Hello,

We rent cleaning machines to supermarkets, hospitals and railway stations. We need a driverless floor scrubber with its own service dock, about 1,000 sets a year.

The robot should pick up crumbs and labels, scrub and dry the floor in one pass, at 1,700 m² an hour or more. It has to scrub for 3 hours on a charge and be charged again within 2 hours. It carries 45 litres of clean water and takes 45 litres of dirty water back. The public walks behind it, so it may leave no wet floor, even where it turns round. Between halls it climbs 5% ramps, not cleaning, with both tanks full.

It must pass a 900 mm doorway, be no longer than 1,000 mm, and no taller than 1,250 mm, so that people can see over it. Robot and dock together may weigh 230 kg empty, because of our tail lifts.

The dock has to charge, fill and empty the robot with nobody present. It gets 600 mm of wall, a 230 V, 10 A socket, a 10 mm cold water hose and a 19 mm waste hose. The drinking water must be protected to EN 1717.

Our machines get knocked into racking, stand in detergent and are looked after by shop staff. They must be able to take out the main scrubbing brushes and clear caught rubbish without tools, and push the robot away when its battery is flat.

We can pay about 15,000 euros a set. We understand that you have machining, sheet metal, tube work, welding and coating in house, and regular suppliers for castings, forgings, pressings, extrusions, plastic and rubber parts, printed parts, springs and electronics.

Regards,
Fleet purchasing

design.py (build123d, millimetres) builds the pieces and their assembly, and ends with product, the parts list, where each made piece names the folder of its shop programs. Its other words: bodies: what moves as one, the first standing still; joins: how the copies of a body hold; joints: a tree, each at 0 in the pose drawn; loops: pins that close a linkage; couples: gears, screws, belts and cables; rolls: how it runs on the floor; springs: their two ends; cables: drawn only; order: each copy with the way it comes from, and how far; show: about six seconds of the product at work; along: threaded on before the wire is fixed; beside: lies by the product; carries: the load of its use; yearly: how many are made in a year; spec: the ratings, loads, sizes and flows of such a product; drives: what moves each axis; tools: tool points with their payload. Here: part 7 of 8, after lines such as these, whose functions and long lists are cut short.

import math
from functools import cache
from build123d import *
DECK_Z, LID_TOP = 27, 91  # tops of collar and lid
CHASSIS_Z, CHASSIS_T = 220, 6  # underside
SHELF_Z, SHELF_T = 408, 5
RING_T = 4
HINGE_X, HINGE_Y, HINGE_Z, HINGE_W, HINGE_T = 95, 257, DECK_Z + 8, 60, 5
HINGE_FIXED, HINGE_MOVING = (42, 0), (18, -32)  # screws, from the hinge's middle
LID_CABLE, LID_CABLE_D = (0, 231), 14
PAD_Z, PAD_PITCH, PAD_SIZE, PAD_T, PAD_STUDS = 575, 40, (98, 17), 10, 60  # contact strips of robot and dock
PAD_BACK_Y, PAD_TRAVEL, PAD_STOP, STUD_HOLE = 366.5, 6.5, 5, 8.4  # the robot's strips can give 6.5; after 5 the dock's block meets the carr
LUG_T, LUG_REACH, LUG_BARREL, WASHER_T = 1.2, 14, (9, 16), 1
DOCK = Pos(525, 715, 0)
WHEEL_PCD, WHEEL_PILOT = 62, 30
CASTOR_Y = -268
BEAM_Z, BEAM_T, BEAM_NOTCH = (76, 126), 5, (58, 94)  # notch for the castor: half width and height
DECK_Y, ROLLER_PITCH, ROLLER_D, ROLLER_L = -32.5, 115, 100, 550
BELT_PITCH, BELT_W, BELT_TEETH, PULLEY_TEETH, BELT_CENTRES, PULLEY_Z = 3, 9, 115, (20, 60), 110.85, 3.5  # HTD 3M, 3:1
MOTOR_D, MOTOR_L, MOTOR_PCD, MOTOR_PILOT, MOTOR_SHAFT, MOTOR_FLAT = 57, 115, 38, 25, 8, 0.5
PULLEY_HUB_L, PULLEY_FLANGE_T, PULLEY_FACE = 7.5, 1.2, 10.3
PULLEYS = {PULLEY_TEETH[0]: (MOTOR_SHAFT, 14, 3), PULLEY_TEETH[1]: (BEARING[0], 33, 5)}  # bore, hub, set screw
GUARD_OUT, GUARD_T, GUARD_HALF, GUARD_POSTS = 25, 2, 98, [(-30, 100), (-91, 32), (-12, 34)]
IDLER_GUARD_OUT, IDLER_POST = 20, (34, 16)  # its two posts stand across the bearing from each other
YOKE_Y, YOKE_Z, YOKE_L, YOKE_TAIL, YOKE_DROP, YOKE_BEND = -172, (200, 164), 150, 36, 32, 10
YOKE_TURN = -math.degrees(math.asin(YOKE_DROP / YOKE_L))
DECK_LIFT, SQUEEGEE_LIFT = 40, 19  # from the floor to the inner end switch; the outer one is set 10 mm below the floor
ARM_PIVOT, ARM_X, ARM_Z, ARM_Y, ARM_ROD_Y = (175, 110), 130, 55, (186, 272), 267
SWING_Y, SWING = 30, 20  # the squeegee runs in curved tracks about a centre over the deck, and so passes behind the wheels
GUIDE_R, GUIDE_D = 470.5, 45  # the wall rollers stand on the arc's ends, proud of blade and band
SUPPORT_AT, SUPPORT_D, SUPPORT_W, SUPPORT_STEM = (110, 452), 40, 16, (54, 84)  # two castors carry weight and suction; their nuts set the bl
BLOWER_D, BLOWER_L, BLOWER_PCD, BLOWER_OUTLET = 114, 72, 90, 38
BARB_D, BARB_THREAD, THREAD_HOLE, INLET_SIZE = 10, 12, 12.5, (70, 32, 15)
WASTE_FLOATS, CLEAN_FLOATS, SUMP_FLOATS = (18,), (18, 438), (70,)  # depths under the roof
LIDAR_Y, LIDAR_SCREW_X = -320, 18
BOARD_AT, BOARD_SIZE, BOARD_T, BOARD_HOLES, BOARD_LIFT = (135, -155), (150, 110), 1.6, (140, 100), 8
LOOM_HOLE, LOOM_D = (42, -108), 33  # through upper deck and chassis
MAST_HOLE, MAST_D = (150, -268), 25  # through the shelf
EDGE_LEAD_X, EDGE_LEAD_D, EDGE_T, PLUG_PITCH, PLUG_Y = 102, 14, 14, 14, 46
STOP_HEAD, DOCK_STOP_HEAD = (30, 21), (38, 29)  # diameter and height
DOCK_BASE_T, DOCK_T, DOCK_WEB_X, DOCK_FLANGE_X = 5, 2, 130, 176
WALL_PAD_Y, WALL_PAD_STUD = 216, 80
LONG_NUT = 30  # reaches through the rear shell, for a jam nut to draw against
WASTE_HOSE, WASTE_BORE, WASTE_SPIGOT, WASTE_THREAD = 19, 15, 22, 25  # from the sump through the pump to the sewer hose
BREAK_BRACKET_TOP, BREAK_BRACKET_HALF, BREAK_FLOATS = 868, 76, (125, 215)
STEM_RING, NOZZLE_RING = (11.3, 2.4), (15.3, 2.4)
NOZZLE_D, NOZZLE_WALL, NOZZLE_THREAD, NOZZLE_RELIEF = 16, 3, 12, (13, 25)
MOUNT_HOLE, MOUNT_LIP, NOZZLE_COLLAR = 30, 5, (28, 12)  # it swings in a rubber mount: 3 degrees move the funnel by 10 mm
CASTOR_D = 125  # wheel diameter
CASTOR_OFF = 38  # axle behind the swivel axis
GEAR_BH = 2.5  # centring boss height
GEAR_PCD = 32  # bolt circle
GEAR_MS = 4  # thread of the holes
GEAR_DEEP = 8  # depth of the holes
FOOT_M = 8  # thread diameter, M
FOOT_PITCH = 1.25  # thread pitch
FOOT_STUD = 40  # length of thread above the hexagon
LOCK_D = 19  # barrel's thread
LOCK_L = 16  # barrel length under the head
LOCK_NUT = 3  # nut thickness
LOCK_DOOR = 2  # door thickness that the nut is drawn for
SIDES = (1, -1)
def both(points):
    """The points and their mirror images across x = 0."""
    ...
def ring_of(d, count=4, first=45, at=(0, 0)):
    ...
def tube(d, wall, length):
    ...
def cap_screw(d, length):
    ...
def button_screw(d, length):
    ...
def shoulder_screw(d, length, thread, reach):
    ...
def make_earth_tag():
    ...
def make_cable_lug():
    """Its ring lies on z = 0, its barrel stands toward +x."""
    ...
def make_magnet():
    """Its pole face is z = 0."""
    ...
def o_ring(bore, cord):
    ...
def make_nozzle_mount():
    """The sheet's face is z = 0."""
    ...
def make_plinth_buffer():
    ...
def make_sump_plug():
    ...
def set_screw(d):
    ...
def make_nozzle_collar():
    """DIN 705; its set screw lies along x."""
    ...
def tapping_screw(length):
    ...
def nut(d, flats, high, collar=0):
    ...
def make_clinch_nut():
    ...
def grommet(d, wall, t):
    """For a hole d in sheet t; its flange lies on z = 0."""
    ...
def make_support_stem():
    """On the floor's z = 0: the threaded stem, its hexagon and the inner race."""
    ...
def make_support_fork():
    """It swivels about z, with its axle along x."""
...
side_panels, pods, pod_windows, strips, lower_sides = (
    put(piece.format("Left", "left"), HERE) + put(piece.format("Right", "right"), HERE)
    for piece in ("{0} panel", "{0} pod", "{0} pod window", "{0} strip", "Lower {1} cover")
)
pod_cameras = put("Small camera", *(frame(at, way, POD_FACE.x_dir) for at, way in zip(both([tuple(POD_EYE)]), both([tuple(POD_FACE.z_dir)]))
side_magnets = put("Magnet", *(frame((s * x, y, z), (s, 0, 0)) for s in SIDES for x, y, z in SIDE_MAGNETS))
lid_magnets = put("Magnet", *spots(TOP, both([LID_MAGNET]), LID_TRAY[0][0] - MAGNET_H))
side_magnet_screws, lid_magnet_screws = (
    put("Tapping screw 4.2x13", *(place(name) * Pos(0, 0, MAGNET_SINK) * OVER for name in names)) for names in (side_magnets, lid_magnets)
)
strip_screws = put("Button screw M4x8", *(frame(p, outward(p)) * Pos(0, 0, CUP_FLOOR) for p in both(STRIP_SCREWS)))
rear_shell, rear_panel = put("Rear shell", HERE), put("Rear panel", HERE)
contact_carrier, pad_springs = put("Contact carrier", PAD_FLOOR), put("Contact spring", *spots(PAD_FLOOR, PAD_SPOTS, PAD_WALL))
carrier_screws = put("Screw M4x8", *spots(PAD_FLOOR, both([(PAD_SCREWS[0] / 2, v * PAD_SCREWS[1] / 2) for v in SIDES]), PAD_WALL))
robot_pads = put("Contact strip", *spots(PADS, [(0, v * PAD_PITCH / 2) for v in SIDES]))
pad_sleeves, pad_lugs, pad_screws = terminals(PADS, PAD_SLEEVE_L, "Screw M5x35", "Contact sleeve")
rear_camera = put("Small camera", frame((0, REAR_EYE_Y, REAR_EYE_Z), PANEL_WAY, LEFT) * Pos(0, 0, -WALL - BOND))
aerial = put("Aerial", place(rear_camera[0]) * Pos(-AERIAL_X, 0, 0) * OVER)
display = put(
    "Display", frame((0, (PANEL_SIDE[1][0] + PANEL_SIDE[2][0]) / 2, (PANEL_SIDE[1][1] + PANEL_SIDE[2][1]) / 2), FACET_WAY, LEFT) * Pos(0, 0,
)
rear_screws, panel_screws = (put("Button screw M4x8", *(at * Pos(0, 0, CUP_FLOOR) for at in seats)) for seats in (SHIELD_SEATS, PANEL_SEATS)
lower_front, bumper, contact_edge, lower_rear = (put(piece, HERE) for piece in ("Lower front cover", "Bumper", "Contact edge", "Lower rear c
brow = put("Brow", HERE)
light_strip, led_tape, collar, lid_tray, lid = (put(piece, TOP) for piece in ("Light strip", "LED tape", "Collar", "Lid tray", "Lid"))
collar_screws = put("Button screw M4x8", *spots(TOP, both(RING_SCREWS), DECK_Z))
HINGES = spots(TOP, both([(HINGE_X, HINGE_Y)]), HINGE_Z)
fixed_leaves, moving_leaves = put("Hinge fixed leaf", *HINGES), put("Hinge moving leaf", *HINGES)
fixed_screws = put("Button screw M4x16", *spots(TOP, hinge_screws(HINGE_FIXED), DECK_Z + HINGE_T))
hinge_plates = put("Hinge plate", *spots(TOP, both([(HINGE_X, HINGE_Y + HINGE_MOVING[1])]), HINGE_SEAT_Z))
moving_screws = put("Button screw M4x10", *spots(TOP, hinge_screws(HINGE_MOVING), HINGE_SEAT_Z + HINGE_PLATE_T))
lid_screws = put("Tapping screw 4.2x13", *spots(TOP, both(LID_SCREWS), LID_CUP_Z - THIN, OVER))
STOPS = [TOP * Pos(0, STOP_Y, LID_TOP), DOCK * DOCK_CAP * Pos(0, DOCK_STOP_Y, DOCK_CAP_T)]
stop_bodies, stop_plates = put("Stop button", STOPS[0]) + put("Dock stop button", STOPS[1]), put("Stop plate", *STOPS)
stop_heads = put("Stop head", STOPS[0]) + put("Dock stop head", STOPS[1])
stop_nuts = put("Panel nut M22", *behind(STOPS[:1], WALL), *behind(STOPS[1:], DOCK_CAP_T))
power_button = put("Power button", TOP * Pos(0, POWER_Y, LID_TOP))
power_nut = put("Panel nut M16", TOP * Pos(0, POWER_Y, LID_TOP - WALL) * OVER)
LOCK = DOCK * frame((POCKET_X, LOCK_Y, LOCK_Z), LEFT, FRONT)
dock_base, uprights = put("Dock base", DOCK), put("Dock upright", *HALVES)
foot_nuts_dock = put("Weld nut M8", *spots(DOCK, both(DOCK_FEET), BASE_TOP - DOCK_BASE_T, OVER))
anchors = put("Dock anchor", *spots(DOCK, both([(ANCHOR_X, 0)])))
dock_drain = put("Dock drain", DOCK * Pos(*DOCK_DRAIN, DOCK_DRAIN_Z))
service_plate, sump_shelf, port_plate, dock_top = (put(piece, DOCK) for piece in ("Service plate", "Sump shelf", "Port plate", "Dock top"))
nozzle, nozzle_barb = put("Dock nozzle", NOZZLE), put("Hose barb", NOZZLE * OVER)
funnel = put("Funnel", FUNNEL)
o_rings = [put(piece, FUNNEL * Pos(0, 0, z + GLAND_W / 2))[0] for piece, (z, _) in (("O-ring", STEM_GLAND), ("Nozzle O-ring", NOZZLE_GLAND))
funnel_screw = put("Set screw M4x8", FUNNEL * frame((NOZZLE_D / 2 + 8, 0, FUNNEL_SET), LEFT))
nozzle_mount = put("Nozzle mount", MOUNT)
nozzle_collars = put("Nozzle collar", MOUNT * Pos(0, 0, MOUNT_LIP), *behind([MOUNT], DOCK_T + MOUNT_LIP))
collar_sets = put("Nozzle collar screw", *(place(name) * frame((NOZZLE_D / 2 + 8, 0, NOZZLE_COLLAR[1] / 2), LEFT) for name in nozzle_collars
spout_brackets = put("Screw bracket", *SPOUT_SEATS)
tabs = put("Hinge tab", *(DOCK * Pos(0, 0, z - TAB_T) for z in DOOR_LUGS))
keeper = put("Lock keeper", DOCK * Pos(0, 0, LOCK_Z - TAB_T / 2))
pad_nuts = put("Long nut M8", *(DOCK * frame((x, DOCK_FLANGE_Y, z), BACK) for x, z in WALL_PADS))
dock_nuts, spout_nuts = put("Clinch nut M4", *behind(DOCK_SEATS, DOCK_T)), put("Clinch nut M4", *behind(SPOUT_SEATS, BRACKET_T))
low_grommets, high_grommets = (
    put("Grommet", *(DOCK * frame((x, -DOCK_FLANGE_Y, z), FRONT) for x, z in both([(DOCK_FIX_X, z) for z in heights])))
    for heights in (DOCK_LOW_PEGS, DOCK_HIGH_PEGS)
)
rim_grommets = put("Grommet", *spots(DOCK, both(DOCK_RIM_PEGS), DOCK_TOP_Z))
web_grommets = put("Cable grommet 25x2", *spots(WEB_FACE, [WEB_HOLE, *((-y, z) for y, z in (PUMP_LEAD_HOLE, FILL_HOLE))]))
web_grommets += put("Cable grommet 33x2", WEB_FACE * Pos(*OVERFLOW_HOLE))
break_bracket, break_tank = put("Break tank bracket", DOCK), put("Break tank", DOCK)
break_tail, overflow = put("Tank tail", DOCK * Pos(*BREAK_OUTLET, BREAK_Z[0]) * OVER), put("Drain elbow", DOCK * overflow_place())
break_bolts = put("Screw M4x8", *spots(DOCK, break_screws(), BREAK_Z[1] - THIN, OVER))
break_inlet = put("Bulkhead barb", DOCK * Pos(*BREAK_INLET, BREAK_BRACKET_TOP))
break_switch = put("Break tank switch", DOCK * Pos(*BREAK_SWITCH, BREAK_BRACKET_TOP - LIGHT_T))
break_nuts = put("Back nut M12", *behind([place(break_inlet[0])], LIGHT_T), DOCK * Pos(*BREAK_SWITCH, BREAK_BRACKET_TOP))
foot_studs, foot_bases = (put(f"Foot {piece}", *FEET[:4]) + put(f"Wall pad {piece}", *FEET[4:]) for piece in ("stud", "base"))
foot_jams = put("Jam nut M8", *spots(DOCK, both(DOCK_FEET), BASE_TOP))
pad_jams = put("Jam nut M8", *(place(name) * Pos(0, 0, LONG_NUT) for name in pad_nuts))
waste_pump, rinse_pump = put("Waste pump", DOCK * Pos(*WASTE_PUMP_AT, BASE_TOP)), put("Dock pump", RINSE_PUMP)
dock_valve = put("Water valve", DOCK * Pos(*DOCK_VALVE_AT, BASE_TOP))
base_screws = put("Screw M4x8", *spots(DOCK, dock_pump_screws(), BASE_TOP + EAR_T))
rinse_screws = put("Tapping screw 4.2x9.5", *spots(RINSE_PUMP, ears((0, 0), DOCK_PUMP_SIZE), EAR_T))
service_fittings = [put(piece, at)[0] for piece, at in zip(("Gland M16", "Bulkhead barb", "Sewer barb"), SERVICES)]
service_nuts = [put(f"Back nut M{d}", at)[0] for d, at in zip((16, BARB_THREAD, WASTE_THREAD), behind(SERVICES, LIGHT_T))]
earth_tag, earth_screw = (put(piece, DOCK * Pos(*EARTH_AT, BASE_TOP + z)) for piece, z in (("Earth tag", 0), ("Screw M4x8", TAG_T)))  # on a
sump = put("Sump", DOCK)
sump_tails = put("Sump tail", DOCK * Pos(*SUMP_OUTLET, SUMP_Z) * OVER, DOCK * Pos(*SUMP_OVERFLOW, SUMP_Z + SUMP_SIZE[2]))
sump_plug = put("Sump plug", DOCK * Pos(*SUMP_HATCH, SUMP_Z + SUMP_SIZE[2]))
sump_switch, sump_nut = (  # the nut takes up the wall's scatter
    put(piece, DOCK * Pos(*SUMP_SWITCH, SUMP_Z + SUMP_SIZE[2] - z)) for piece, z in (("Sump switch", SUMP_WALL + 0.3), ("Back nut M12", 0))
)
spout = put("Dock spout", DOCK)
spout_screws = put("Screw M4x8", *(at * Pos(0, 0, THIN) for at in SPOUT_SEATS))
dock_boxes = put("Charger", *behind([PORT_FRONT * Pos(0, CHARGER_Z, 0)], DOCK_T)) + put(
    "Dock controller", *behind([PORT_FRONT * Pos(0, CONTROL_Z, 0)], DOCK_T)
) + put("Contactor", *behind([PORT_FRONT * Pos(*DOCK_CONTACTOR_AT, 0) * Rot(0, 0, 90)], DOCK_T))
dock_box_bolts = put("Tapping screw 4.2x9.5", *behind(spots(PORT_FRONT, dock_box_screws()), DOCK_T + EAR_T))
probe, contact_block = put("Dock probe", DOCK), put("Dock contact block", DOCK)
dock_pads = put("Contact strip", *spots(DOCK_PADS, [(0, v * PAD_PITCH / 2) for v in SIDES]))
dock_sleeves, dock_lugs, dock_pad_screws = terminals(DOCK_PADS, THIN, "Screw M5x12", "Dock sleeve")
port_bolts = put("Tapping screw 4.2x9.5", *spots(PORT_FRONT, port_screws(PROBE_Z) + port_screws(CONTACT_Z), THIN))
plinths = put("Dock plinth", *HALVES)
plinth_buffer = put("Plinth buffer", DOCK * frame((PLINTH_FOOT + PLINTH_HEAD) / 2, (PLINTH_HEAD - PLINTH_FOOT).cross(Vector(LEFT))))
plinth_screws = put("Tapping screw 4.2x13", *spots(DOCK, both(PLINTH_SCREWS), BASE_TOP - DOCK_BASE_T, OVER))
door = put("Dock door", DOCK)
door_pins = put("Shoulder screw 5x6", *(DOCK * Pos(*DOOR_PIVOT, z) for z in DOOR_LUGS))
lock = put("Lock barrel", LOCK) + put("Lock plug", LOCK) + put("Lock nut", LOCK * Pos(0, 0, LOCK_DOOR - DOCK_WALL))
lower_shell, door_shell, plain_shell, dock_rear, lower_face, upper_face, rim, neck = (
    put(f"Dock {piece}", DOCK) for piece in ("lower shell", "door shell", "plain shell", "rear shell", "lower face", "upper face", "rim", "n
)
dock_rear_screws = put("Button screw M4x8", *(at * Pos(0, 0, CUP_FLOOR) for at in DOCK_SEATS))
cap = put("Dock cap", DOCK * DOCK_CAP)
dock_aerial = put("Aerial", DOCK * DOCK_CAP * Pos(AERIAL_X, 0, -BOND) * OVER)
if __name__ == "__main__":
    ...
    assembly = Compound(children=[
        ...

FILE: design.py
        *copies(make_elbow(), "Elbow"),  # Elbow
        *copies(make_clinch_nut(), "Clinch nut M4"),  # Clinch nut M4
        *copies(grommet(MAST_D, 1.5, SHELF_T), "Cable grommet 25x5"),  # Cable grommet 25x5
        *copies(make_float_valve(), "Float valve"),  # Float valve
        *copies(make_rinse_nozzle(), "Rinse nozzle"),  # Rinse nozzle
        *copies(nut(12, 17, 4), "Back nut M12"),  # Back nut M12
        *copies(tank_tail(), "Tank tail"),  # Tank tail
        *copies(tank_tail(WASTE_HOSE, WASTE_BORE, WASTE_SPIGOT, 21), "Sump tail"),  # Sump tail
        *copies(make_drain_elbow(), "Drain elbow"),  # Drain elbow
        *copies(make_hose_clip(), "Hose clip"),  # Hose clip
        *copies(make_drain_plug(), "Drain plug"),  # Drain plug
        *copies(make_return_bend(), "Return bend"),  # Return bend
        *copies(make_air_filter(), "Air filter"),  # Air filter
        *copies(level_switch(WASTE_FLOATS), "Level switch"),  # Level switch
        *copies(level_switch(CLEAN_FLOATS), "Double level switch"),  # Double level switch
        *copies(level_switch(SUMP_FLOATS), "Sump switch"),  # Sump switch
        *copies(level_switch(BREAK_FLOATS), "Break tank switch"),  # Break tank switch
        *copies(make_drain_valve(), "Drain valve"),  # Drain valve
        *copies(cap_screw(8, 25), "Screw M8x25"),  # Screw M8x25
        *copies(grommet(LID_CABLE_D, 1.5, RING_T), "Cable grommet 14x4"),  # Cable grommet 14x4
        *copies(grommet(EDGE_LEAD_D, 1.5, BEAM_T), "Cable grommet 14x5"),  # Cable grommet 14x5
        *copies(grommet(MAST_D, 1.5, DOCK_T), "Cable grommet 25x2"),  # Cable grommet 25x2
        *copies(grommet(LOOM_D, 1.5, DOCK_T), "Cable grommet 33x2"),  # Cable grommet 33x2
        *copies(make_fill_inlet(), "Fill inlet"),  # Fill inlet
        *copies(make_depth_camera(), "Depth camera"),  # Depth camera
        *copies(make_down_camera(), "Down camera"),  # Down camera
        *copies(tapping_screw(13), "Tapping screw 4.2x13"),  # Tapping screw 4.2x13
        *copies(make_speaker(), "Speaker"),  # Speaker
        *copies(make_small_camera(), "Small camera"),  # Small camera
        *copies(make_display(), "Display"),  # Display
        *copies(make_contact_edge(), "Contact edge"),  # Contact edge
        *copies(make_led_tape(), "LED tape"),  # LED tape
        *copies(make_hinge_fixed(), "Hinge fixed leaf"),  # Hinge fixed leaf
        *copies(make_hinge_moving(), "Hinge moving leaf"),  # Hinge moving leaf
        *copies(button_screw(4, 16), "Button screw M4x16"),  # Button screw M4x16
        *copies(make_stop_body(), "Stop button"),  # Stop button
        *copies(make_stop_body(), "Dock stop button"),  # Dock stop button
        *copies(make_stop_plate(), "Stop plate"),  # Stop plate
        *copies(stop_head(*STOP_HEAD), "Stop head"),  # Stop head
        *copies(stop_head(*DOCK_STOP_HEAD), "Dock stop head"),  # Dock stop head
        *copies(nut(22, 27, 5), "Panel nut M22"),  # Panel nut M22
        *copies(make_power_button(), "Power button"),  # Power button
        *copies(nut(16, 19, 4), "Panel nut M16"),  # Panel nut M16
        *copies(nut(8, 14, 6.5), "Weld nut M8"),  # Weld nut M8
        *copies(hose_barb(), "Hose barb"),  # Hose barb
        *copies(nut(8, 13, LONG_NUT), "Long nut M8"),  # Long nut M8
        *copies(foot_stud(FOOT_STUD), "Foot stud"),  # Foot stud
        *copies(foot_stud(WALL_PAD_STUD), "Wall pad stud"),  # Wall pad stud
        *copies(make_foot_base(), "Foot base"),  # Foot base
        *copies(make_foot_base(), "Wall pad base"),  # Wall pad base
        *copies(nut(8, 13, 4), "Jam nut M8"),  # Jam nut M8
        *copies(make_dock_pump(), "Dock pump"),  # Dock pump
        *copies(tapping_screw(9.5), "Tapping screw 4.2x9.5"),  # Tapping screw 4.2x9.5
        *copies(make_gland(), "Gland M16"),  # Gland M16
        *copies(hose_barb(bulkhead=True), "Bulkhead barb"),  # Bulkhead barb
        *copies(nut(16, 20, 4), "Back nut M16"),  # Back nut M16
        *copies(make_earth_tag(), "Earth tag"),  # Earth tag
        *copies(make_charger(), "Charger"),  # Charger
        *copies(make_dock_controller(), "Dock controller"),  # Dock controller
        *copies(shoulder_screw(5, 6, 4, 8), "Shoulder screw 5x6"),  # Shoulder screw 5x6
        *copies(make_lock_barrel(), "Lock barrel"),  # Lock barrel
        *copies(make_lock_plug(), "Lock plug"),  # Lock plug
        *copies(make_lock_nut(), "Lock nut"),  # Lock nut
        *copies(make_support_fork(), "Support fork"),  # Support fork
        *copies(make_support_stem(), "Support stem"),  # Support stem
        *copies(make_support_wheel(), "Support wheel"),  # Support wheel
        *copies(make_bus_bar(), "Bus bar"),  # Bus bar
        *copies(make_isolator(), "Isolator"),  # Isolator
        *copies(make_isolator_knob(), "Isolator knob"),  # Isolator knob
        *copies(make_float_ball(), "Float ball"),  # Float ball
        *copies(make_magnet(), "Magnet"),  # Magnet
        *copies(make_aerial(), "Aerial"),  # Aerial
        *copies(make_cable_lug(), "Cable lug"),  # Cable lug
        *copies(o_ring(*STEM_RING), "O-ring"),  # O-ring
        *copies(o_ring(*NOZZLE_RING), "Nozzle O-ring"),  # Nozzle O-ring
        *copies(make_nozzle_mount(), "Nozzle mount"),  # Nozzle mount
        *copies(make_waste_pump(), "Waste pump"),  # Waste pump
        *copies(make_sump_plug(), "Sump plug"),  # Sump plug
        *copies(make_fuse(), "Board fuse"),  # Board fuse
        *copies(tube(10, 2.35, WASHER_T), "Washer M5"),  # Washer M5
        *copies(cap_screw(5, 35), "Screw M5x35"),  # Screw M5x35
        *copies(cap_screw(5, 12), "Screw M5x12"),  # Screw M5x12
        *copies(make_plinth_buffer(), "Plinth buffer"),  # Plinth buffer
        *copies(make_nozzle_collar(), "Nozzle collar"),  # Nozzle collar
        *copies(set_screw(6), "Nozzle collar screw"),  # Nozzle collar screw
        *copies(hose_barb(True, WASTE_HOSE, WASTE_BORE, WASTE_THREAD, 22), "Sewer barb"),  # Sewer barb
        *copies(nut(WASTE_THREAD, 30, 5), "Back nut M25"),  # Back nut M25
    ])


# ================================================================ pieces
PALE, DARK, SLATE, BLACK, POWDER = "#d5d5ea paint", "#30323b plastic", "#434856 plastic", "#121216 plastic", "black paint"
MADE = [
    ("ABS", PALE, "Front shell, Left panel, Right panel, Rear shell, Lower front cover, Lower left cover, Lower right cover, Lower rear cover"),
    ("ABS", PALE, "Dock lower shell, Dock door shell, Dock plain shell, Dock rear shell, Dock door, Dock rim, Left pod, Right pod"),
    ("ABS", DARK, "Lid, Lid tray, Rear panel, Dock probe, Dock spout, Bezel, Suction hood"),
    ("PA6-GF30 V0", DARK, "Dock contact block"),
    ("ABS", SLATE, "Brow, Dock cap, Dock upper face, Dock lower face"),
    ("ABS", BLACK, "Collar, Left strip, Right strip, Dock neck, Dock plinth"),
    ("PC", BLACK, "Left pod window, Right pod window"),  # clear to infrared
    ("PC", "#8a6cf0 plastic", "Light strip"),
    ("rubber EPDM", "#3a3d4a rubber", "Bumper"),
    ("PP", DARK, "Debris tray, Basket"),
    ("PA6-GF30 V0", BLACK, "Contact carrier"),
    ("HDPE", "#c9ccd2 plastic", "Clean tank, Waste tank, Sump, Break tank, Riser, Lower tie, Upper tie, Drain stub, Dip tube"),
    ("acetal (POM)", "white plastic", "Slide pad"),
    ("acetal (POM)", BLACK, "Outfall, Funnel"),
    ("rubber NR", "#b3173a rubber", "Rear blade"),
    ("rubber NR", "black rubber", "Front blade, Skirt"),
    ("foam", "black foam", "Waste seal, Filler seal, Waste neck seal, Filler neck seal"),  # closed-cell EPDM
    (
        "mild steel S235", POWDER,
        "Chassis plate, Wheel bracket, Castor bracket, Brush bracket, Lift hanger, Arm hanger, Actuator arch, Core wall, Upper deck, Short pillar, Long pillar",
    ),
    (
        "mild steel S235", POWDER,
        "Blower bracket, Peg bracket, Long bracket, Screw bracket, Shelf, Left rail, Right rail, Front post, Rear post, Post foot, Top plate, Inlet bar, Yoke, Spring seat",
    ),
    ("mild steel S235", POWDER, "Bumper beam, Beam post, Magnet plate, Short core wall, Battery gate, Battery keeper, Contact bracket"),
    ("mild steel S235", POWDER, "Dock base, Dock anchor, Dock upright, Port plate, Dock top, Sump shelf, Service plate, Hinge tab, Lock keeper, Break tank bracket"),
    ("stainless steel 304", "stainless steel", "Core post, Spray bar, Dock nozzle, Centring spring, Deck spring, Contact spring, Hinge plate"),
    ("stainless steel 304", POWDER, "Hood, Left end plate, Right end plate, Idler plate, Side guard, Idler guard, Deck lug, Deck seat, Rod fork"),
    ("stainless steel 304", POWDER, "Squeegee arm, Carrier, Squeegee top, Front wall, Rear wall, Front band, Rear band, Support arm, Dock drain"),
    ("stainless steel 303", "stainless steel", "Stub shaft, Idler shaft"),
    ("aluminium 6061-T6", "black anodised aluminium", "Bearing housing, Brush hub"),
    ("brass C360", "nickel", "Contact strip, Contact sleeve, Dock sleeve"),
    ("FR4", "green", "Power board"),
]


def thread(d, pitch, start, end, male=False):
    start, end = (p if isinstance(p, tuple) else (0, 0, p) for p in (start, end))
    return {"male": male, "d": d, "pitch": pitch, "from": start, "to": end}


def tapped(d, pitch, points, depth):
    return [thread(d, pitch, (x, y, 0), (x, y, depth)) for x, y in points]


def unit(name, material, finish, grams, *threads):
    return {"bought": name, "material": material, "finish": finish, "grams": grams, **({"threads": threads} if threads else {})}


def pulley_threads(teeth, male):
    bore, hub, screw = PULLEYS[teeth]
    return [
        thread(
            screw, {3: 0.5, 5: 0.8}[screw], (u * bore / 2, v * bore / 2, PULLEY_HUB_L / 2),
            (u * (hub / 2 - 0.3), v * (hub / 2 - 0.3), PULLEY_HUB_L / 2), male,
        )
        for u, v in ((1, 0), (0, 1))
    ]


HUB_MOTOR = "brushless hub motor 6.7 inch, 24 V, 200 W, 10 N m, with encoder, sealed bearings, and spring brake with a latching hand release and its switch"
SWIVEL_CASTOR = "swivel castor, top plate 100 x 85, 125 x 37 polyurethane, 200 kg"
GEAR_UNIT = "planetary gear motor 42 mm, 24 V, 110 rpm, 2.7 N m"
ACTUATOR = "electric linear actuator 24 V, 750 N, 10 mm/s, stroke 50, self-locking, with adjustable end switches, IP65"
ROLLER_MOTOR = "brushless motor 57 mm, 24 V, 200 W, 3000 rpm, shaft 8 with a flat, Hall sensors, IP65"
SMALL_PULLEY, LARGE_PULLEY = (f"toothed pulley {teeth}-3M-09, bore {PULLEYS[teeth][0]}, with two set screws" for teeth in PULLEY_TEETH)
LEVELLING_FOOT, LONG_FOOT = (f"levelling foot M8 x {length}, base 40, 200 kg" for length in (FOOT_STUD, WALL_PAD_STUD))
CAM_LOCK = "cam lock 19 x 16, cam 35, 2 keys, keyed alike"
TORQUE_HINGE = "torque hinge 100 x 48, 3 N m, for M4"
SUPPORT_CASTOR = "swivel castor 40 x 16, polyurethane, stainless fork with stem M8 x 30, 35 kg"
FLOAT_SHUT_OFF = "ball float shut-off with return bend, for 32 mm tube"
SET_COLLAR = "set collar DIN 705 A 16, with set screw M6 x 8, stainless"
MAIN_SWITCH = "battery isolator 24 V, 100 A, with two studs M8, IP67"
STOP_BUTTON, DOCK_STOP_BUTTON = (
    f"emergency stop button 22 mm, head {d}, latching, two contacts that open, 24 V 3 A" for d, _ in (STOP_HEAD, DOCK_STOP_HEAD)
)
# Screws below the chassis plate are stainless. All screws in metal that have no lock nut are fitted with medium thread locker, but for thumb
# screws, knobs and those that carry current.
BOUGHT = {
    "Hub stator": unit(HUB_MOTOR, "steel and copper", "black steel", 3100, *tapped(8, 1.25, ring_of(WHEEL_PCD), 14)),
    "Hub rotor": unit(HUB_MOTOR, "aluminium and steel", "black paint", 1700),
    "Brake lever": unit(HUB_MOTOR, "zinc die-cast", "#d8323a paint", 50),
    "Tyre": unit(HUB_MOTOR, "polyurethane", "dark grey rubber", 520),
    "Castor plate": unit(SWIVEL_CASTOR, "zinc steel", "zinc steel", 304),
    "Castor fork": unit(SWIVEL_CASTOR, "zinc steel", "black steel", 430),
    "Castor wheel": unit(SWIVEL_CASTOR, "polyurethane", "dark grey plastic", 358),
    "Brush gearbox": unit(GEAR_UNIT, "steel", "zinc steel", 350, *tapped(GEAR_MS, 0.7, ring_of(GEAR_PCD), -GEAR_DEEP)),
    "Brush motor": unit(GEAR_UNIT, "steel", "zinc steel", 340),
    "Brush shaft": unit(GEAR_UNIT, "steel", "steel", 11.8),
    "Side brush": unit("side brush 320, ten nylon tufts", "PA6", BLACK, 75),
    "Roller": unit("cylindrical brush 100 x 550, nylon on a PP core, hexagon 18", "PP", DARK, 1400),
    "Roller motor": unit(ROLLER_MOTOR, "steel and copper", "black paint", 1150, *tapped(4, 0.7, ring_of(MOTOR_PCD), -7)),
    "Roller rotor": unit(ROLLER_MOTOR, "steel", "steel", 400),
    "Motor pulley": unit(SMALL_PULLEY, "aluminium 6061", "aluminium", 9, *pulley_threads(PULLEY_TEETH[0], False)),
    "Motor pulley screws": unit(SMALL_PULLEY, "steel 45H", "black steel", 0.3, *pulley_threads(PULLEY_TEETH[0], True)),
    "Roller pulley": unit(LARGE_PULLEY, "aluminium 6061", "aluminium", 98.6, *pulley_threads(PULLEY_TEETH[1], False)),
    "Roller pulley screws": unit(LARGE_PULLEY, "steel 45H", "black steel", 2.5, *pulley_threads(PULLEY_TEETH[1], True)),
    "Belt": unit("timing belt round-tooth 3 mm, 9 wide, endless, 345 long, 115 teeth", "rubber", "black rubber", 8),
    "Bearing inner ring": {"bought": "BEARING 6000"},
    "Bearing outer ring": {"bought": "BEARING 6000"},
    "Bush": unit("flanged polymer bush, bore 8, outside 10, 7.5 long", "filled pa6 with solid lubricant", "dark grey plastic", 0.45),
    "Actuator housing": unit(ACTUATOR, "aluminium and zinc", "aluminium", 400),
    "Actuator motor": unit(ACTUATOR, "steel", "black paint", 273),
    "Actuator rod": unit(ACTUATOR, "stainless steel", "chrome", 217),
    "Guide wheel": unit(f"guide roller {GUIDE_D} x 30, bore 6", "polyurethane", BLACK, 36),
    "Star knob": unit("star knob 40 with stud M8 x 20, stainless", "PA6", BLACK, 28, thread(8, 1.25, 0, -20, True)),
    "Thumb screw M4x8": unit(
        "knurled thumb screw M4 x 8, with collar, head 16 x 9.5, stainless", "stainless steel", "stainless steel", 8.5, thread(4, 0.7, 0, -8, True)
    ),
    "Battery": unit(
        "lithium iron phosphate battery 24 V, 80 Ah, with protection board, thermistors, CAN, a switched, fused charging pole, handle and keyed plug",
        "steel case and cells", "dark grey paint", 20000,
    ),
    "Computer": unit(
        "navigation computer 24 V (input 9 to 36 V), 25 W and 15 W for USB, with inertial unit, 4G and Wi-Fi", "aluminium", "black anodised aluminium", 900
    ),
    "Motor driver": unit(
        "brushless motor driver, two channels, 24 V, 15 A, 30 A peak, supply studs M6, CAN, brake outputs", "aluminium", "black anodised aluminium", 420
    ),
    "Contactor": unit("contactor 24 V, 100 A", "PA6", BLACK, 380),
    "Main fuse": unit("fuse 80 A in its holder", "PA6", BLACK, 70),
    "Blower fuse": unit("fuse 20 A in its holder", "PA6", BLACK, 70),
    "Board fuse": unit("fuse 10 A in its holder", "PA6", BLACK, 70),
    "Bus bar": unit("bus bar 150 A, three studs M8", "PA6 and tinned copper", BLACK, 110),
    "Isolator": unit(MAIN_SWITCH, "PA6", BLACK, 150),
    "Isolator knob": unit(MAIN_SWITCH, "PA6", "#d8323a plastic", 15),
    "Cable lug": unit("cable lug 16 mm2, M5, bent 90 degrees", "tinned copper", "nickel", 7),
    "Aerial": unit("Wi-Fi aerial 2.4 GHz, self-adhesive, with coaxial lead", "FR4", BLACK, 3),
    **{
        piece: unit(f"float switch M12 x 1.5, {kind}, reed contact 24 V, with sealing washer", "PP", "white plastic", grams, thread(BARB_THREAD, 1.5, 0, 14, True))
        for piece, kind, grams in (
            ("Level switch", "stem 30", 12), ("Sump switch", "stem 82", 14), ("Double level switch", "stem 450, two floats", 35),
            ("Break tank switch", "stem 227, two floats", 24),
        )
    },
    "Earth tag": unit("ring terminal M4, 1.5 mm2, with toothed ring", "tinned copper", "nickel", 1),
    "Lidar": unit("lidar 2D, 270 degrees, 25 m, 12 V, Ethernet", "PC", BLACK, 160, *tapped(4, 0.7, both([(LIDAR_SCREW_X, 0)]), -7)),
    "Depth camera": unit("depth camera, USB 5 V", "aluminium", BLACK, 130),
    "Down camera": unit("floor depth camera, USB 5 V", "aluminium", BLACK, 75),
    "Small camera": unit("time-of-flight depth camera with its own infrared emitter, 940 nm, USB 5 V", "ABS", BLACK, 14),
    "Speaker": unit("speaker 50 mm, 4 ohm, 3 W", "steel", "black paint", 45),
    "Display": unit("touch display 7.9 inch, bar type, USB 5 V", "glass", "black glass", 110),
    "LED tape": unit("LED tape RGB, 12 V, 5 W, self-adhesive", "silicone", "white plastic", 12),
    "Contact edge": unit("safety contact edge, self-adhesive, with 8k2 end resistor", "rubber", "black rubber", 60),
    "Solution pump": unit("diaphragm pump 24 V, 20 W, self-priming, 0.1 to 1 L/min, with strainer", "PP", BLACK, 560),
    "Water valve": unit("solenoid valve 24 V, 5 W, normally shut", "PP", BLACK, 130),
    "Blower": unit(
        "brushless bypass blower 24 V, 350 W, 13 kPa, with its driver", "aluminium", "aluminium", 1300, *tapped(4, 0.7, ring_of(BLOWER_PCD), -8)
    ),
    "Elbow": unit("hose elbow 32, 90 degrees", "rubber EPDM", "black rubber", 45),
    "Return bend": unit("hose bend 32, 180 degrees", "rubber EPDM", "black rubber", 42),
    "Air filter": unit("filter sock 45 x 80, open-cell polyurethane foam, 30 ppi, washable", "foam", "dark grey foam", 4),
    "Float valve": unit(FLOAT_SHUT_OFF, "PP", "white plastic", 52),
    "Float ball": unit(FLOAT_SHUT_OFF, "PP", "white plastic", 9),
    "Drain valve": unit("motorised ball valve DN20, 24 V, 5 W, shuts without power, push-fit ends for 25 mm tube", "PP", DARK, 420),
    "Fill inlet": unit("fill coupling with a 12 mm stem, check valve and diverter valve 24 V, 5 W", "acetal", DARK, 150),
    "Rinse nozzle": unit(
        "tank rinse nozzle M12 x 1.5, with sealing washer, for 10 mm hose", "acetal", "white plastic", 12, thread(BARB_THREAD, 1.5, 0, -13, True)
    ),
    "Hose barb": unit("hose fitting M12 x 1.5, with sealing ring, for 10 mm hose", "brass", "brass", 20, thread(BARB_THREAD, 1.5, 0, -9, True)),
    "Bulkhead barb": unit(
        "bulkhead hose fitting M12 x 1.5, for 10 mm hose on both sides", "brass", "brass", 26, thread(BARB_THREAD, 1.5, 0, -9, True)
    ),
    "Tank tail": unit("spin-weld tank fitting, for 10 mm hose", "HDPE", "white plastic", 3),
    "Sump tail": unit("spin-weld tank fitting, for 19 mm hose", "HDPE", "white plastic", 7),
    "Drain elbow": unit("weld-on tank elbow, for 19 mm hose", "HDPE", "white plastic", 12),
    "Hose clip": unit("weld-on pipe clip 25", "HDPE", "white plastic", 4),
    "Drain plug": unit("drain hose end with sealed screw cap, for 19 mm hose", "PP", BLACK, 20),
    "Plinth buffer": {"bought": "FOOT 20x6"},
    "Sump plug": unit("push-in plug for a 76 mm hole", "rubber EPDM", "black rubber", 30),
    "Sewer barb": unit(
        "bulkhead hose fitting M25 x 1.5, for 19 mm hose on both sides", "brass", "brass", 70, thread(WASTE_THREAD, 1.5, 0, -9, True)
    ),
    "Spray inlet": unit("weld-on hose tail for 10 mm hose", "stainless steel 304", "stainless steel", 10),
    "Nozzle mount": unit("grommet mount 16 x 30, 12 long, for 2 mm sheet, 50 Shore A", "rubber EPDM", "black rubber", 10),
    "Nozzle collar": unit(
        SET_COLLAR, "stainless steel", "stainless steel", 38, thread(6, 1, *((d / 2, 0, NOZZLE_COLLAR[1] / 2) for d in (NOZZLE_COLLAR[0], NOZZLE_D)))
    ),
    "Nozzle collar screw": unit(SET_COLLAR, "stainless steel", "stainless steel", 1.2, thread(6, 1, 0, -8, True)),
    "O-ring": {"bought": "ORING 11.3x2.4"},
    "Nozzle O-ring": {"bought": "ORING 15.3x2.4"},
    "Magnet": unit("pot magnet 20 x 6 with counterbore, 50 N on coated steel", "steel and neodymium", "nickel", 12),
    "Support stem": unit(SUPPORT_CASTOR, "stainless steel", "stainless steel", 24, thread(8, 1.25, *SUPPORT_STEM, True)),
    "Support fork": unit(SUPPORT_CASTOR, "stainless steel", "stainless steel", 46),
    "Support wheel": unit(SUPPORT_CASTOR, "polyurethane", BLACK, 22),
    "Hinge fixed leaf": unit(TORQUE_HINGE, "zinc die-cast", "black paint", 85),

    "Hinge moving leaf": unit(
        TORQUE_HINGE, "zinc die-cast", "black paint", 85,
        *(thread(4, 0.7, (x, y, DECK_Z + 1 - HINGE_Z + HINGE_T), (x, y, DECK_Z + 1 - HINGE_Z)) for x, y in both([HINGE_MOVING])),
    ),
    "Stop button": unit(STOP_BUTTON, "PA6", BLACK, 30, thread(22, 1, 0, -14, True)),
    "Stop head": unit(STOP_BUTTON, "PA6", "#d8323a plastic", 8),
    "Dock stop button": unit(DOCK_STOP_BUTTON, "PA6", BLACK, 30, thread(22, 1, 0, -14, True)),
    "Dock stop head": unit(DOCK_STOP_BUTTON, "PA6", "#d8323a plastic", 12),
    "Stop plate": unit("backing disc 60 for a stop button, self-adhesive", "PVC", "#d9cf8f plastic", 2),
    "Power button": unit("push button 16 mm, 24 V, 1 A", "stainless steel", "black steel", 14, thread(16, 1, 0, -14, True)),
    "Panel nut M22": unit("panel nut M22 x 1", "PA6", BLACK, 2, thread(22, 1, 0, 5)),
    "Panel nut M16": unit("panel nut M16 x 1", "brass", "nickel", 4, thread(16, 1, 0, 4)),
    "Back nut M16": unit("back nut M16 x 1.5", "brass", "nickel", 5, thread(16, 1.5, 0, 4)),
    "Back nut M25": unit("back nut M25 x 1.5", "brass", "nickel", 12, thread(WASTE_THREAD, 1.5, 0, 5)),
    "Back nut M12": unit("back nut M12 x 1.5", "brass", "nickel", 3, thread(12, 1.5, 0, 4)),
    "Grommet": unit("push-in grommet 8 x 12, for 2 mm sheet", "rubber EPDM", "black rubber", 0.7),
    **{
        f"Cable grommet {d}x{t}": unit(f"push-in grommet {d - 3} x {d}, for {t} mm plate", "rubber EPDM", "black rubber", d / 12)
        for d, t in [(LID_CABLE_D, RING_T), (EDGE_LEAD_D, BEAM_T), *((d, t) for d in (MAST_D, LOOM_D) for t in (DOCK_T, SHELF_T, CHASSIS_T))]
    },
    "Charger": unit("battery charger 230 V, 1700 W, 29 V 55 A, with fan, fuse and 24 V auxiliary output", "aluminium", "aluminium", 2900),
    "Dock controller": unit("controller 24 V with relay outputs and Wi-Fi", "ABS", DARK, 300),
    "Dock pump": unit("diaphragm pump 24 V, 80 W, 12 L/min", "PP", BLACK, 1400),
    "Waste pump": unit("vortex drain pump 24 V, 60 W, 15 L/min at 2 m, passes 10 mm solids, for 19 mm hose", "PP", BLACK, 900),
    "Gland M16": {"bought": "GLAND M16"},
    "Foot stud": unit(LEVELLING_FOOT, "zinc steel", "black steel", 25.3, thread(FOOT_M, FOOT_PITCH, 0, FOOT_STUD, True)),
    "Foot base": unit(LEVELLING_FOOT, "pa6", "black plastic", 6.7),
    "Wall pad stud": unit(LONG_FOOT, "zinc steel", "black steel", 38, thread(FOOT_M, FOOT_PITCH, 0, WALL_PAD_STUD, True)),
    "Wall pad base": unit(LONG_FOOT, "pa6", "black plastic", 6.7),
    "Lock barrel": unit(CAM_LOCK, "zinc die-cast", "chrome", 17.6, thread(LOCK_D, 1, 0, -LOCK_L, True)),
    "Lock plug": unit(CAM_LOCK, "zinc die-cast, with a zinc steel cam", "zinc steel", 22.5),
    "Lock nut": unit(CAM_LOCK, "zinc steel", "zinc steel", 3.2, thread(LOCK_D, 1, -LOCK_DOOR, -LOCK_DOOR - LOCK_NUT)),
    **{
        f"Shoulder screw 8x{n}": unit(f"shoulder screw 8 x {n}, M6 x 9, stainless", "stainless steel", "stainless steel", grams, thread(6, 1, 0, -9, True))
        for n, grams in ((10, 10.4), (20, 14.4), (30, 18.4))
    },
    "Shoulder screw 6x30": unit("shoulder screw 6 x 30, M5, stainless", "stainless steel", "stainless steel", 10.4, thread(5, 0.8, 0, -9.5, True)),
    "Shoulder screw 5x6": unit("shoulder screw 5 x 6, M4, 12.9", "alloy steel 12.9", "blackened steel", 3.3, thread(4, 0.7, 0, -8, True)),
    **{
        f"Standoff M4x{n}": unit(
            f"male-female hexagon standoff M4 x {n} + 6, 7 across flats, stainless", "stainless steel", "stainless steel", round(0.32 * n, 1),
            thread(4, 0.7, 0, -6, True), thread(4, 0.7, n, n - 10),
        )
        for n in (GUARD_OUT, IDLER_GUARD_OUT)
    },
    "Standoff M3x8": unit(
        "board spacer M3, 8 high, male and female, brass", "brass", "brass", 1.78, thread(3, 0.5, 0, -6, True), thread(3, 0.5, BOARD_LIFT, 2)
    ),
    "Weld nut M8": unit("hexagon weld nut M8, DIN 929", "steel", "black paint", 5.3, thread(8, 1.25, 0, 6.5)),
    "Stainless weld nut M8": unit("hexagon weld nut M8, DIN 929, A2", "stainless steel", "black paint", 5.3, thread(8, 1.25, 0, 6.5)),
    "Long nut M8": unit(f"hexagon coupling nut M8 x {LONG_NUT}", "steel", "black paint", 23, thread(8, 1.25, 0, LONG_NUT)),
    "Clinch nut M4": {"bought": "CLINCH M4"},
    "Set screw M4x8": {"bought": "ISO4026 M4x8", "material": "stainless steel A2", "finish": "stainless steel"},
    **{
        name: {"bought": f"{standard} {name.split()[-1]}"}
        for name in PLACES
        for kind, standard in (
            ("Screw M", "ISO4762"), ("Button screw", "ISO7380"), ("Tapping screw", "TAPPING"), ("Lock nut M", "ISO7040"), ("Jam nut", "ISO4035"),
            ("Nut M", "ISO4032"), ("Washer M", "ISO7089"),
        ) if name.startswith(kind)
    },
}
PIECES = {
    name: {"folder": name.lower().replace(" ", "_"), "material": material, "finish": finish}
    for material, finish, names in MADE
    for name in names.split(", ")
} | BOUGHT


# ================================================================ joins
def joined(kind, base, others):
    return [[name, base[0], kind] for name in others]


def paired(kind, some, others):
    return [[a, b, kind] for a, b in zip(some, others, strict=True)]


def twice(names):
    return [name for name in names for _ in SIDES]


JOINS = [
    # MIG fillet welds
    *joined("weld", chassis, under_chassis + castor_bracket + core + on_chassis),
    *joined("weld", beam, beam_posts),
    *joined("weld", castor_bracket, castor_nuts),
    *joined("weld", upper_deck, core + on_deck),
    *joined("weld", shelf, rails + shelf_brackets),
    *joined("weld", top_plate, posts + top_brackets),
    *paired("weld", post_feet + front_brackets + rear_brackets, posts + posts + posts[2:]),
    *joined("weld", inlet_bar, posts[2:]),
    *joined("weld", contact_bracket, posts[2:]),
    *joined("weld", dock_base, uprights + foot_nuts_dock + anchors + dock_drain + service_plate),
    *(join for upright in uprights for join in joined("weld", [upright], sump_shelf + port_plate + dock_top)),
    *joined("weld", port_plate, spout_brackets),
    *joined("weld", uprights, tabs + keeper),
    *joined("weld", uprights[1:], break_bracket),
    *paired("weld", pad_nuts, uprights * 2),
    # TIG welds
    *joined("weld", hood, end_plates + on_hood + deck_seats + spray_inlet),
    *joined("weld", spray_bar, end_plates + spray_inlet),
    *joined("weld", arm, arm_forks),
    *joined("weld", squeegee_top, squeegee_walls + knob_nuts + support_arms),
    # hot-gas welds, and spin welds for the tails
    *joined("weld", waste_tank, risers + ties + drain_stub + drain_elbows[1:]),
    *joined("weld", clean_tank, fill_tail + dip_tube + drain_elbows[:1] + hose_clips),
    *joined("weld", sump, sump_tails),
    *joined("weld", break_tank, break_tail + overflow),
    *paired("clamp", hose_clips, drain_plugs),
    *paired("press", shelf_nuts + panel_nuts + spout_nuts + dock_nuts, shelf_brackets + rear_brackets + spout_brackets + uprights * 3),
    *paired("press", inner_rings + outer_rings, twice(stubs) + twice(housings)),
    *paired("press", stubs, twice(rollers)),  # the hexagons are a sliding fit, and the idler plate shuts the roller in
    *(join for yoke, bushes in zip(yokes, yoke_bushes) for join in joined("press", [yoke], bushes)),
    *joined("press", arm, arm_bushes),
    *joined("press", float_valve, risers[1:] + air_filter),
    *joined("press", basket, return_bend),
    *joined("rests", risers, basket),
    *paired("press", nozzle + sump_plug, nozzle_mount + sump),
    *joined("press", drain_valve, drain_stub + outfall),  # an O-ring and a collet in each end grip the tube
    *joined("press", elbow, blower + risers[1:]),  # stretched on, and the vacuum draws it tighter
    # the covers' pegs in their grommets
    *joined("press", lower_front, front_low_grommets),
    *paired("press", side_grommets + hook_grommets, side_panels * 5),
    *paired("magnet", side_magnets, twice(magnet_plates)),
    *joined("press", lower_rear, rear_low_grommets),
    *joined("press", front_shell, front_grommets),
    *joined("press", lower_shell, low_grommets),
    *paired("press", high_grommets, (door_shell + plain_shell) * 3),
    *joined("press", rim, rim_grommets),
    *joined("glue", front_shell, bezel + speaker + brow),
    *joined("glue", brow, light_strip),
    *joined("glue", collar, led_tape),
    *paired("glue", pods + pod_windows + pod_cameras, side_panels * 2 + pod_windows),
    *joined("glue", rear_panel, rear_camera + display + aerial),
    *joined("glue", cap, dock_aerial),
    *joined("glue", plinths, plinth_buffer),
    *joined("glue", lower_front, bumper + contact_edge),
    *paired("glue", skirts, guards),
    *joined("glue", top_plate, neck_seals + lid_seals),
    *paired("glue", stop_plates, lid + cap),
    *joined("glue", lower_shell, lower_face),
    *joined("glue", upper_face, door_shell + plain_shell),
    *joined("glue", neck, rim + cap),
    *joined("rests", sump_shelf, sump),
]

# ================================================================ bodies and axes
def contact_of(name):
    return "upper contact" if place(name).position.Z > PAD_Z else "lower contact"


CONTACTS = [contact_of(name) for name in robot_pads]
BODIES = {
    "chassis": chassis,
    **{f"{side} wheel": [rotors[k], tyres[k]] for k, side in enumerate(("left", "right"))},
    **{f"{side} brake release": [brake_levers[k]] for k, side in enumerate(("left", "right"))},
    "castor fork": castor[1:2],
    "castor wheel": castor[2:],
    **{
        f"{side} brush": [gear_shafts[k], hubs[k], hub_screws[k], brushes[k], *brush_screws[2 * k : 2 * k + 2]]
        for k, side in enumerate(("left", "right"))
    },
    "upper yoke": yokes[:1] + yoke_bushes[0],
    "lower yoke": yokes[1:] + yoke_bushes[1],
    "deck": hood + end_plates + idler_plates + idler_bolts + spray_bar + spray_inlet + on_hood + deck_seats + tray + tray_screws + housings
    + outer_rings + housing_screws + roller_motors + motor_screws + belts + guard_posts + idler_guard_posts + guards + skirts + guard_screws
    + lug_pins + foot_pins[:1] + foot_nuts[:1],
    **{
        f"{end} roller": [rollers[k], *stubs[2 * k : 2 * k + 2], *inner_rings[4 * k : 4 * k + 4], large_pulleys[k], large_screws[k]]
        for k, end in enumerate(("front", "rear"))
    },
    **{f"{end} roller motor": [roller_rotors[k], small_pulleys[k], small_screws[k]] for k, end in enumerate(("front", "rear"))},
    **{f"{lift} actuator": [act_housings[k], act_motors[k]] for k, lift in enumerate(("deck", "squeegee"))},
    **{f"{lift} rod": [act_rods[k]] for k, lift in enumerate(("deck", "squeegee"))},
    "squeegee arm": arm + arm_forks + arm_bushes + arm_posts + foot_pins[1:] + foot_nuts[1:],
    "squeegee": carrier + slide_pad + swing_pins + track_rollers + carrier_posts + squeegee_top + squeegee_walls + knob_nuts + front_blade
    + rear_blade + front_band + rear_band + blade_bolts + suction_hood + suction_screws + guide_pins + knobs + support_arms
    + support_stems + low_jams + high_jams,
    **{f"{side} support fork": [support_forks[k]] for k, side in enumerate(("left", "right"))},
    **{f"{side} support": [support_wheels[k]] for k, side in enumerate(("left", "right"))},
    **{f"{side} guide": [guides[k]] for k, side in enumerate(("left", "right"))},
    "lid": lid + lid_tray + moving_leaves + moving_screws + lid_screws + stop_bodies[:1] + stop_plates[:1] + stop_nuts[:1] + power_button + power_nut
    + lid_magnets + lid_magnet_screws + hinge_plates,
    **{body: [name for name in robot_pads + pad_sleeves + pad_lugs + pad_screws if contact_of(name) == body] for body in CONTACTS},
    "float": float_ball,
    "isolator": isolator[1:],
    "stop": stop_heads[:1],
    "dock stop": stop_heads[1:],
    "dock door": door + lock[::2],
    "dock lock": lock[1:2],
}


def joint(name, on, at, axis, kind="hinge", moves=None, **more):
    return {"name": name, "type": kind, "on": on, "moves": moves or name, "at": tuple(at), "axis": tuple(axis), **more}


YOKE_SWEEP = math.ceil(math.degrees(math.asin((DECK_LIFT - YOKE_DROP) / YOKE_L)) - YOKE_TURN)

# The lifts are given from the floor upward; below that, their pins run free in the forks' slots
JOINTS = [
    *(joint(f"{side} wheel", "chassis", at.position, LEFT) for side, at in zip(("left", "right"), WHEELS)),
    *(
        joint(f"{side} brake release", "chassis", at.position, LEFT, range=[0, 90], holds_by=[stator, lever])
        for side, at, stator, lever in zip(("left", "right"), WHEELS, stators, brake_levers)
    ),
    joint("castor swivel", "chassis", CASTOR.position, UP, moves="castor fork"),
    joint("castor wheel", "castor fork", (0, CASTOR_Y + CASTOR_OFF, CASTOR_D / 2), LEFT),
    *(joint(f"{side} brush", "chassis", at.position, way) for side, at, way in zip(("left", "right"), BRUSHES, (DOWN, UP))),  # both sweep inward
    joint("deck actuator", "chassis", LIFT_TOPS[0], LEFT, range=[-2, 2]),
    joint("deck lift", "deck actuator", LIFT_FEET[0], UP, "slide", "deck rod", range=[0, DECK_LIFT]),
    *(joint(f"{level} yoke", "chassis", (0, *at), LEFT, range=[-0.5, YOKE_SWEEP]) for level, at in zip(("upper", "lower"), YOKE_PIVOTS)),
    joint("deck", "upper yoke", (0, *YOKE_PINS[0]), RIGHT, range=[-0.5, YOKE_SWEEP]),
    *(joint(f"{end} roller", "deck", at.position, way) for end, at, way in zip(("front", "rear"), CARTRIDGES[::2], (LEFT, RIGHT))),  # they throw upward between them, and the rear one back into the tray
    *(joint(f"{end} roller motor", "deck", at.position, way) for end, at, way in zip(("front", "rear"), MOTORS, (LEFT, RIGHT))),
    joint("squeegee actuator", "chassis", LIFT_TOPS[1], LEFT, range=[-2, 2]),
    joint("squeegee lift", "squeegee actuator", LIFT_FEET[1], UP, "slide", "squeegee rod", range=[0, SQUEEGEE_LIFT]),
    joint("squeegee arm", "chassis", (0, *ARM_PIVOT), LEFT, range=[0, 12]),
    joint("squeegee swing", "squeegee arm", (0, SWING_Y, ARM_Z), UP, moves="squeegee", range=[-SWING, SWING]),
    *(joint(f"{side} guide", "squeegee", place(name).position, UP) for side, name in zip(("left", "right"), guides)),
    *(joint(f"{side} support fork", "squeegee", place(name).position, UP) for side, name in zip(("left", "right"), support_forks)),
    *(joint(f"{side} support", f"{side} support fork", place(name).position, LEFT) for side, name in zip(("left", "right"), support_wheels)),
    joint("float", "chassis", place(float_ball[0]).position, TOP_UP, "slide", range=[0, round(float_ends()[1] - float_ends()[0], 1)], holds_by="load"),
    *(joint(body, "chassis", place(name).position, FRONT, "slide", range=[0, PAD_TRAVEL]) for body, name in zip(CONTACTS, robot_pads)),
    joint("isolator", "chassis", ISOLATOR.position, UP, range=[0, 90], holds_by=isolator),
    joint("lid", "chassis", HINGES[0].position, RIGHT, range=[0, 80], holds_by=[fixed_leaves[0], moving_leaves[0]]),
    *(
        joint(name, on, at.position, -at.z_axis.direction, "slide", range=[0, 4], holds_by=[body, head])
        for name, on, at, body, head in zip(("stop", "dock stop"), ("lid", "chassis"), STOPS, stop_bodies, stop_heads)
    ),
    joint("dock door", "chassis", place(door_pins[0]).position, UP, range=[0, 121], after={"dock lock": 90}, holds_by="hand"),
    joint("dock lock", "dock door", LOCK.position, LEFT, range=[0, 90], holds_by=lock[:2]),
]
LOOPS = [
    {"between": ["lower yoke", "deck"], "at": (0, *YOKE_PINS[1]), "axis": LEFT},
    {"between": ["deck rod", "deck"], "at": LIFT_FEET[0], "axis": LEFT},
    {"between": ["squeegee rod", "squeegee arm"], "at": LIFT_FEET[1], "axis": LEFT},
]
DRIVES = [
    *(  # 1 m/s
        {"joint": f"{side} wheel", "by": [stators[k], rotors[k]], "rated": 10, "peak": 28, "speed": 675, "brake": True}
        for k, side in enumerate(("left", "right"))
    ),
    *(  # the bridge limits the current
        {"joint": f"{side} brush", "by": [gearboxes[k], gear_shafts[k]], "rated": 2.7, "peak": 2.7, "speed": 660}
        for k, side in enumerate(("left", "right"))
    ),
    *(
        {"joint": f"{end} roller", "by": [roller_motors[k], roller_rotors[k]], "rated": 1.8, "peak": 5, "speed": 5400}
        for k, end in enumerate(("front", "rear"))
    ),
    *(  # the screw locks itself
        {"joint": f"{lift} lift", "by": [act_housings[k], act_rods[k]], "rated": 750, "peak": 750, "speed": 10, "brake": True}
        for k, lift in enumerate(("deck", "squeegee"))
    ),
]


# ================================================================ order of assembly
def fit(names, way, travel=60):
    """One step for each copy; a way that is a function depends on the copy's side."""
    return [{"put": [name], "from": way(place(name).position) if callable(way) else way, "travel": travel} for name in names]


def whole(names, way, travel=60):
    """The parts of one bought unit."""
    return [{"put": list(names), "from": tuple(way), "travel": travel}]


def axial(names, travel=30, sign=1):
    """Each copy comes along its own axis; those with one direction share a step."""
    ways = {}
    for name in names:
        ways.setdefault(tuple(round(sign * v, 4) + 0 for v in place(name).z_axis.direction), []).append(name)
    return [{"put": some, "from": way, "travel": travel} for way, some in ways.items()]


def routed(names, *moves):
    return [{"put": list(names), "path": list(moves)}]


def hooked(names, travel, onward):
    """Each copy leaves along its own axis, and then by the moves that onward gives for its place."""
    return [{"put": [name], "path": [tuple(place(name).z_axis.direction * travel), *onward(place(name).position)]} for name in names]


def aside(name, first, steps, way, travel=100):
    """Built apart on its first copy, then put in as one."""
    return [{"group": name, "steps": [{"put": first}, *steps]}, {"put": [f"@{name}"], "from": tuple(way), "travel": travel}]


def sides(build):
    return [step for k, way in enumerate((LEFT, RIGHT)) for step in build(k, way)]


def side_brush_steps(k, way):
    return [
        *routed([gearboxes[k], gear_motors[k], gear_shafts[k]], (0, 0, GEAR_BH + 0.3), tuple(50 * BRUSH_SEATS[k].x_axis.direction), (0, 0, -220)),
        *axial(gear_screws[4 * k : 4 * k + 4]),
        *fit([hubs[k]], DOWN), *axial([hub_screws[k]]), *fit([brushes[k]], DOWN), *axial(brush_screws[2 * k : 2 * k + 2]),
    ]


def cartridge_steps(k):
    way = CARTRIDGES[k].z_axis.direction
    rings = [step for n in (2 * k, 2 * k + 1) for step in whole([inner_rings[n], outer_rings[n]], -way, 30)]
    return [*aside(f"cartridge {k + 1}", [housings[k]], [*rings, *axial([stubs[k]], 50, -1)], way, 50), *axial(housing_screws[2 * k : 2 * k + 2])]


def guard_steps(k, way):
    return aside(f"guard {k + 1}", [guards[k]], axial([skirts[k]], 10), way, 30)


def roller_steps(k, way):
    """The roller slides in through the arch, onto its driven stub; the idler plate follows it."""
    idler = aside(
        f"idler {k + 1}", [idler_plates[k]],
        [*cartridge_steps(2 * k + 1), *axial(idler_guard_posts[2 * k : 2 * k + 2]), *guard_steps(k + 2, -Vector(way))], -Vector(way), 50,
    )
    return [*cartridge_steps(2 * k), *whole([rollers[k]], -Vector(way), ROLLER_L + 20), *idler, *axial(idler_bolts[2 * k : 2 * k + 2])]


def through_mouth(name, down, mouth):
    """From inside a tank: off its place, across to the mouth, and out."""
    at, up = place(name).position, Vector(TOP_UP if name in rinse_nut + waste_switch else UP)
    across = mouth - at
    return routed([name], tuple(-down * up), tuple(across - up * across.dot(up)), tuple(600 * up))


def belt_drive_steps(k, way):
    return [
        *roller_steps(k, way),
        *whole([roller_motors[k], roller_rotors[k]], -Vector(way), 32),
        *axial(motor_screws[4 * k : 4 * k + 4]),
        *whole([small_pulleys[k], small_screws[k]], way, 30),
        *whole([large_pulleys[k], large_screws[k]], way, 30),
        {"put": [belts[k]], "in_place": "wound"},  # it goes on with the pulleys, and is tensioned by sliding the motor
        *axial(guard_posts[3 * k : 3 * k + 3]),
        *guard_steps(k, way),
    ]


def side_panel_steps(k, way):
    window = aside(f"pod window {k + 1}", [pod_windows[k]], axial([pod_cameras[k]], 20, -1), way, 40)
    return aside(f"side panel {k + 1}", [side_panels[k]], [*window, *fit([pods[k]], way)], way, 160)


def lower_side_steps(k, way):
    magnets, screws = side_magnets[2 * k : 2 * k + 2], side_magnet_screws[2 * k : 2 * k + 2]
    return aside(f"lower side {k + 1}", [lower_sides[k]], [*axial(magnets, 20, -1), *axial(screws)], way, 150)


def support_steps(k, way):
    steps = [{"put": [support_stems[k], support_forks[k], support_wheels[k]]}, *fit([low_jams[k]], UP, 30)]
    return [{"group": f"support {k + 1}", "steps": steps}, {"put": [f"@support {k + 1}"], "from": DOWN, "travel": 90}, *fit([high_jams[k]], UP, 30)]


def dock_aisle(at):
    """Sideways to the nearer upright, and out at the front."""
    at = at - DOCK.position
    return [(110 * outward(at)[0] - at.X, 0, 0), (0, -300, 0)]


def beside_web(_=None):
    """Out of the dock's right bay."""
    return [(-150, 0, 0)]


def stop_steps(k):
    way = STOPS[k].z_axis.direction
    return [*axial([stop_plates[k]]), *whole([stop_bodies[k], stop_heads[k]], way), *axial([stop_nuts[k]], 45)]


DECK_STEPS = [
    *axial(end_plates[:1]), *fit(spray_bar, DOWN, 110), *axial(end_plates[1:]), *fit(spray_inlet + on_hood + deck_seats, UP),
    *sides(belt_drive_steps), *axial(guard_screws), *fit(deck_springs, UP, 30),
]
ARM_STEPS = [
    *fit(arm_forks, UP), *axial(arm_bushes, 10, -1), *fit(slide_pad + carrier, DOWN), *axial(track_rollers, 10, -1),
    *axial(swing_pins + carrier_posts), *fit(springs, DOWN), *axial(arm_posts),
]
SQUEEGEE_STEPS = [
    *fit(squeegee_walls, DOWN), *axial(knob_nuts), *fit(support_arms, UP),
    *fit(front_blade + rear_blade + front_band + rear_band, DOWN), *axial(blade_bolts, 12),
    *fit(suction_hood, UP), *axial(suction_screws), *axial(guides), *axial(guide_pins, 45), *sides(support_steps),
]
CAGE_STEPS = [
    *axial(posts, 40, -1), *fit(post_feet, DOWN), *fit(inlet_bar + contact_bracket, BACK), *fit(front_brackets + rear_brackets, outward), *fit(top_brackets, DOWN, 40),
    *axial(panel_nuts, 10), *axial(hook_grommets + lid_grommet), *axial(lid_seals), *axial(neck_seals, 30, -1),
]
LID_STEPS = [
    *(step for leaves in zip(fixed_leaves, moving_leaves) for step in whole(leaves, -Vector(TOP_UP), 30)), *axial(hinge_plates), *axial(moving_screws),
    *axial(lid_magnets, 20, -1), *axial(lid_magnet_screws),
    *aside("lid roof", lid, [*stop_steps(0), *axial(power_button, 40), *axial(power_nut, 35)], TOP_UP), *axial(lid_screws, 50),
]
DOCK_STEPS = [
    *axial(foot_nuts_dock), *fit(anchors + dock_drain, DOWN), *fit(uprights + service_plate, UP), *fit(sump_shelf, BACK, 260),
    *fit(port_plate, FRONT, 200), *fit(spout_brackets, BACK),
    *fit(dock_top, UP), *fit(tabs + keeper, LEFT), *fit(break_bracket, RIGHT, 120), *axial(pad_nuts), *hooked(dock_nuts, 6, lambda at: [(80 * outward(at - DOCK.position)[0], 0, 0)]),
    *hooked(spout_nuts, 6, lambda at: [(-30 * outward(at - DOCK.position)[0], 0, 0), (0, 300, 0)]),
    *axial(low_grommets + high_grommets + rim_grommets + web_grommets),
    *(step for foot in zip(foot_studs[:4], foot_bases) for step in whole(foot, DOWN)),
    *hooked(foot_jams, 22, lambda at: [(120 * outward(at - DOCK.position)[0], 0, 0)]),
    *axial(service_fittings, 40), *hooked(service_nuts, 36, dock_aisle),
    *(step for name in waste_pump + dock_valve for step in routed([name], (0, 0, 5), (0, -300, 0))),
    *hooked(earth_tag, 14, dock_aisle), *hooked(base_screws + earth_screw, 160, lambda at: [(0, 300, 0)]),
    *hooked(break_inlet, 30, beside_web), *routed(break_switch, (0, 0, -100), *beside_web()), *hooked(break_nuts, 24, beside_web),
    {"group": "break tank", "steps": [{"put": break_tank}, *axial(break_tail + overflow)]}, *routed(["@break tank"], (0, 0, -165), *beside_web()),
    *hooked(break_bolts, 30, lambda at: [(0, 0, -190), *beside_web()]), *axial(rinse_pump), *axial(rinse_screws),
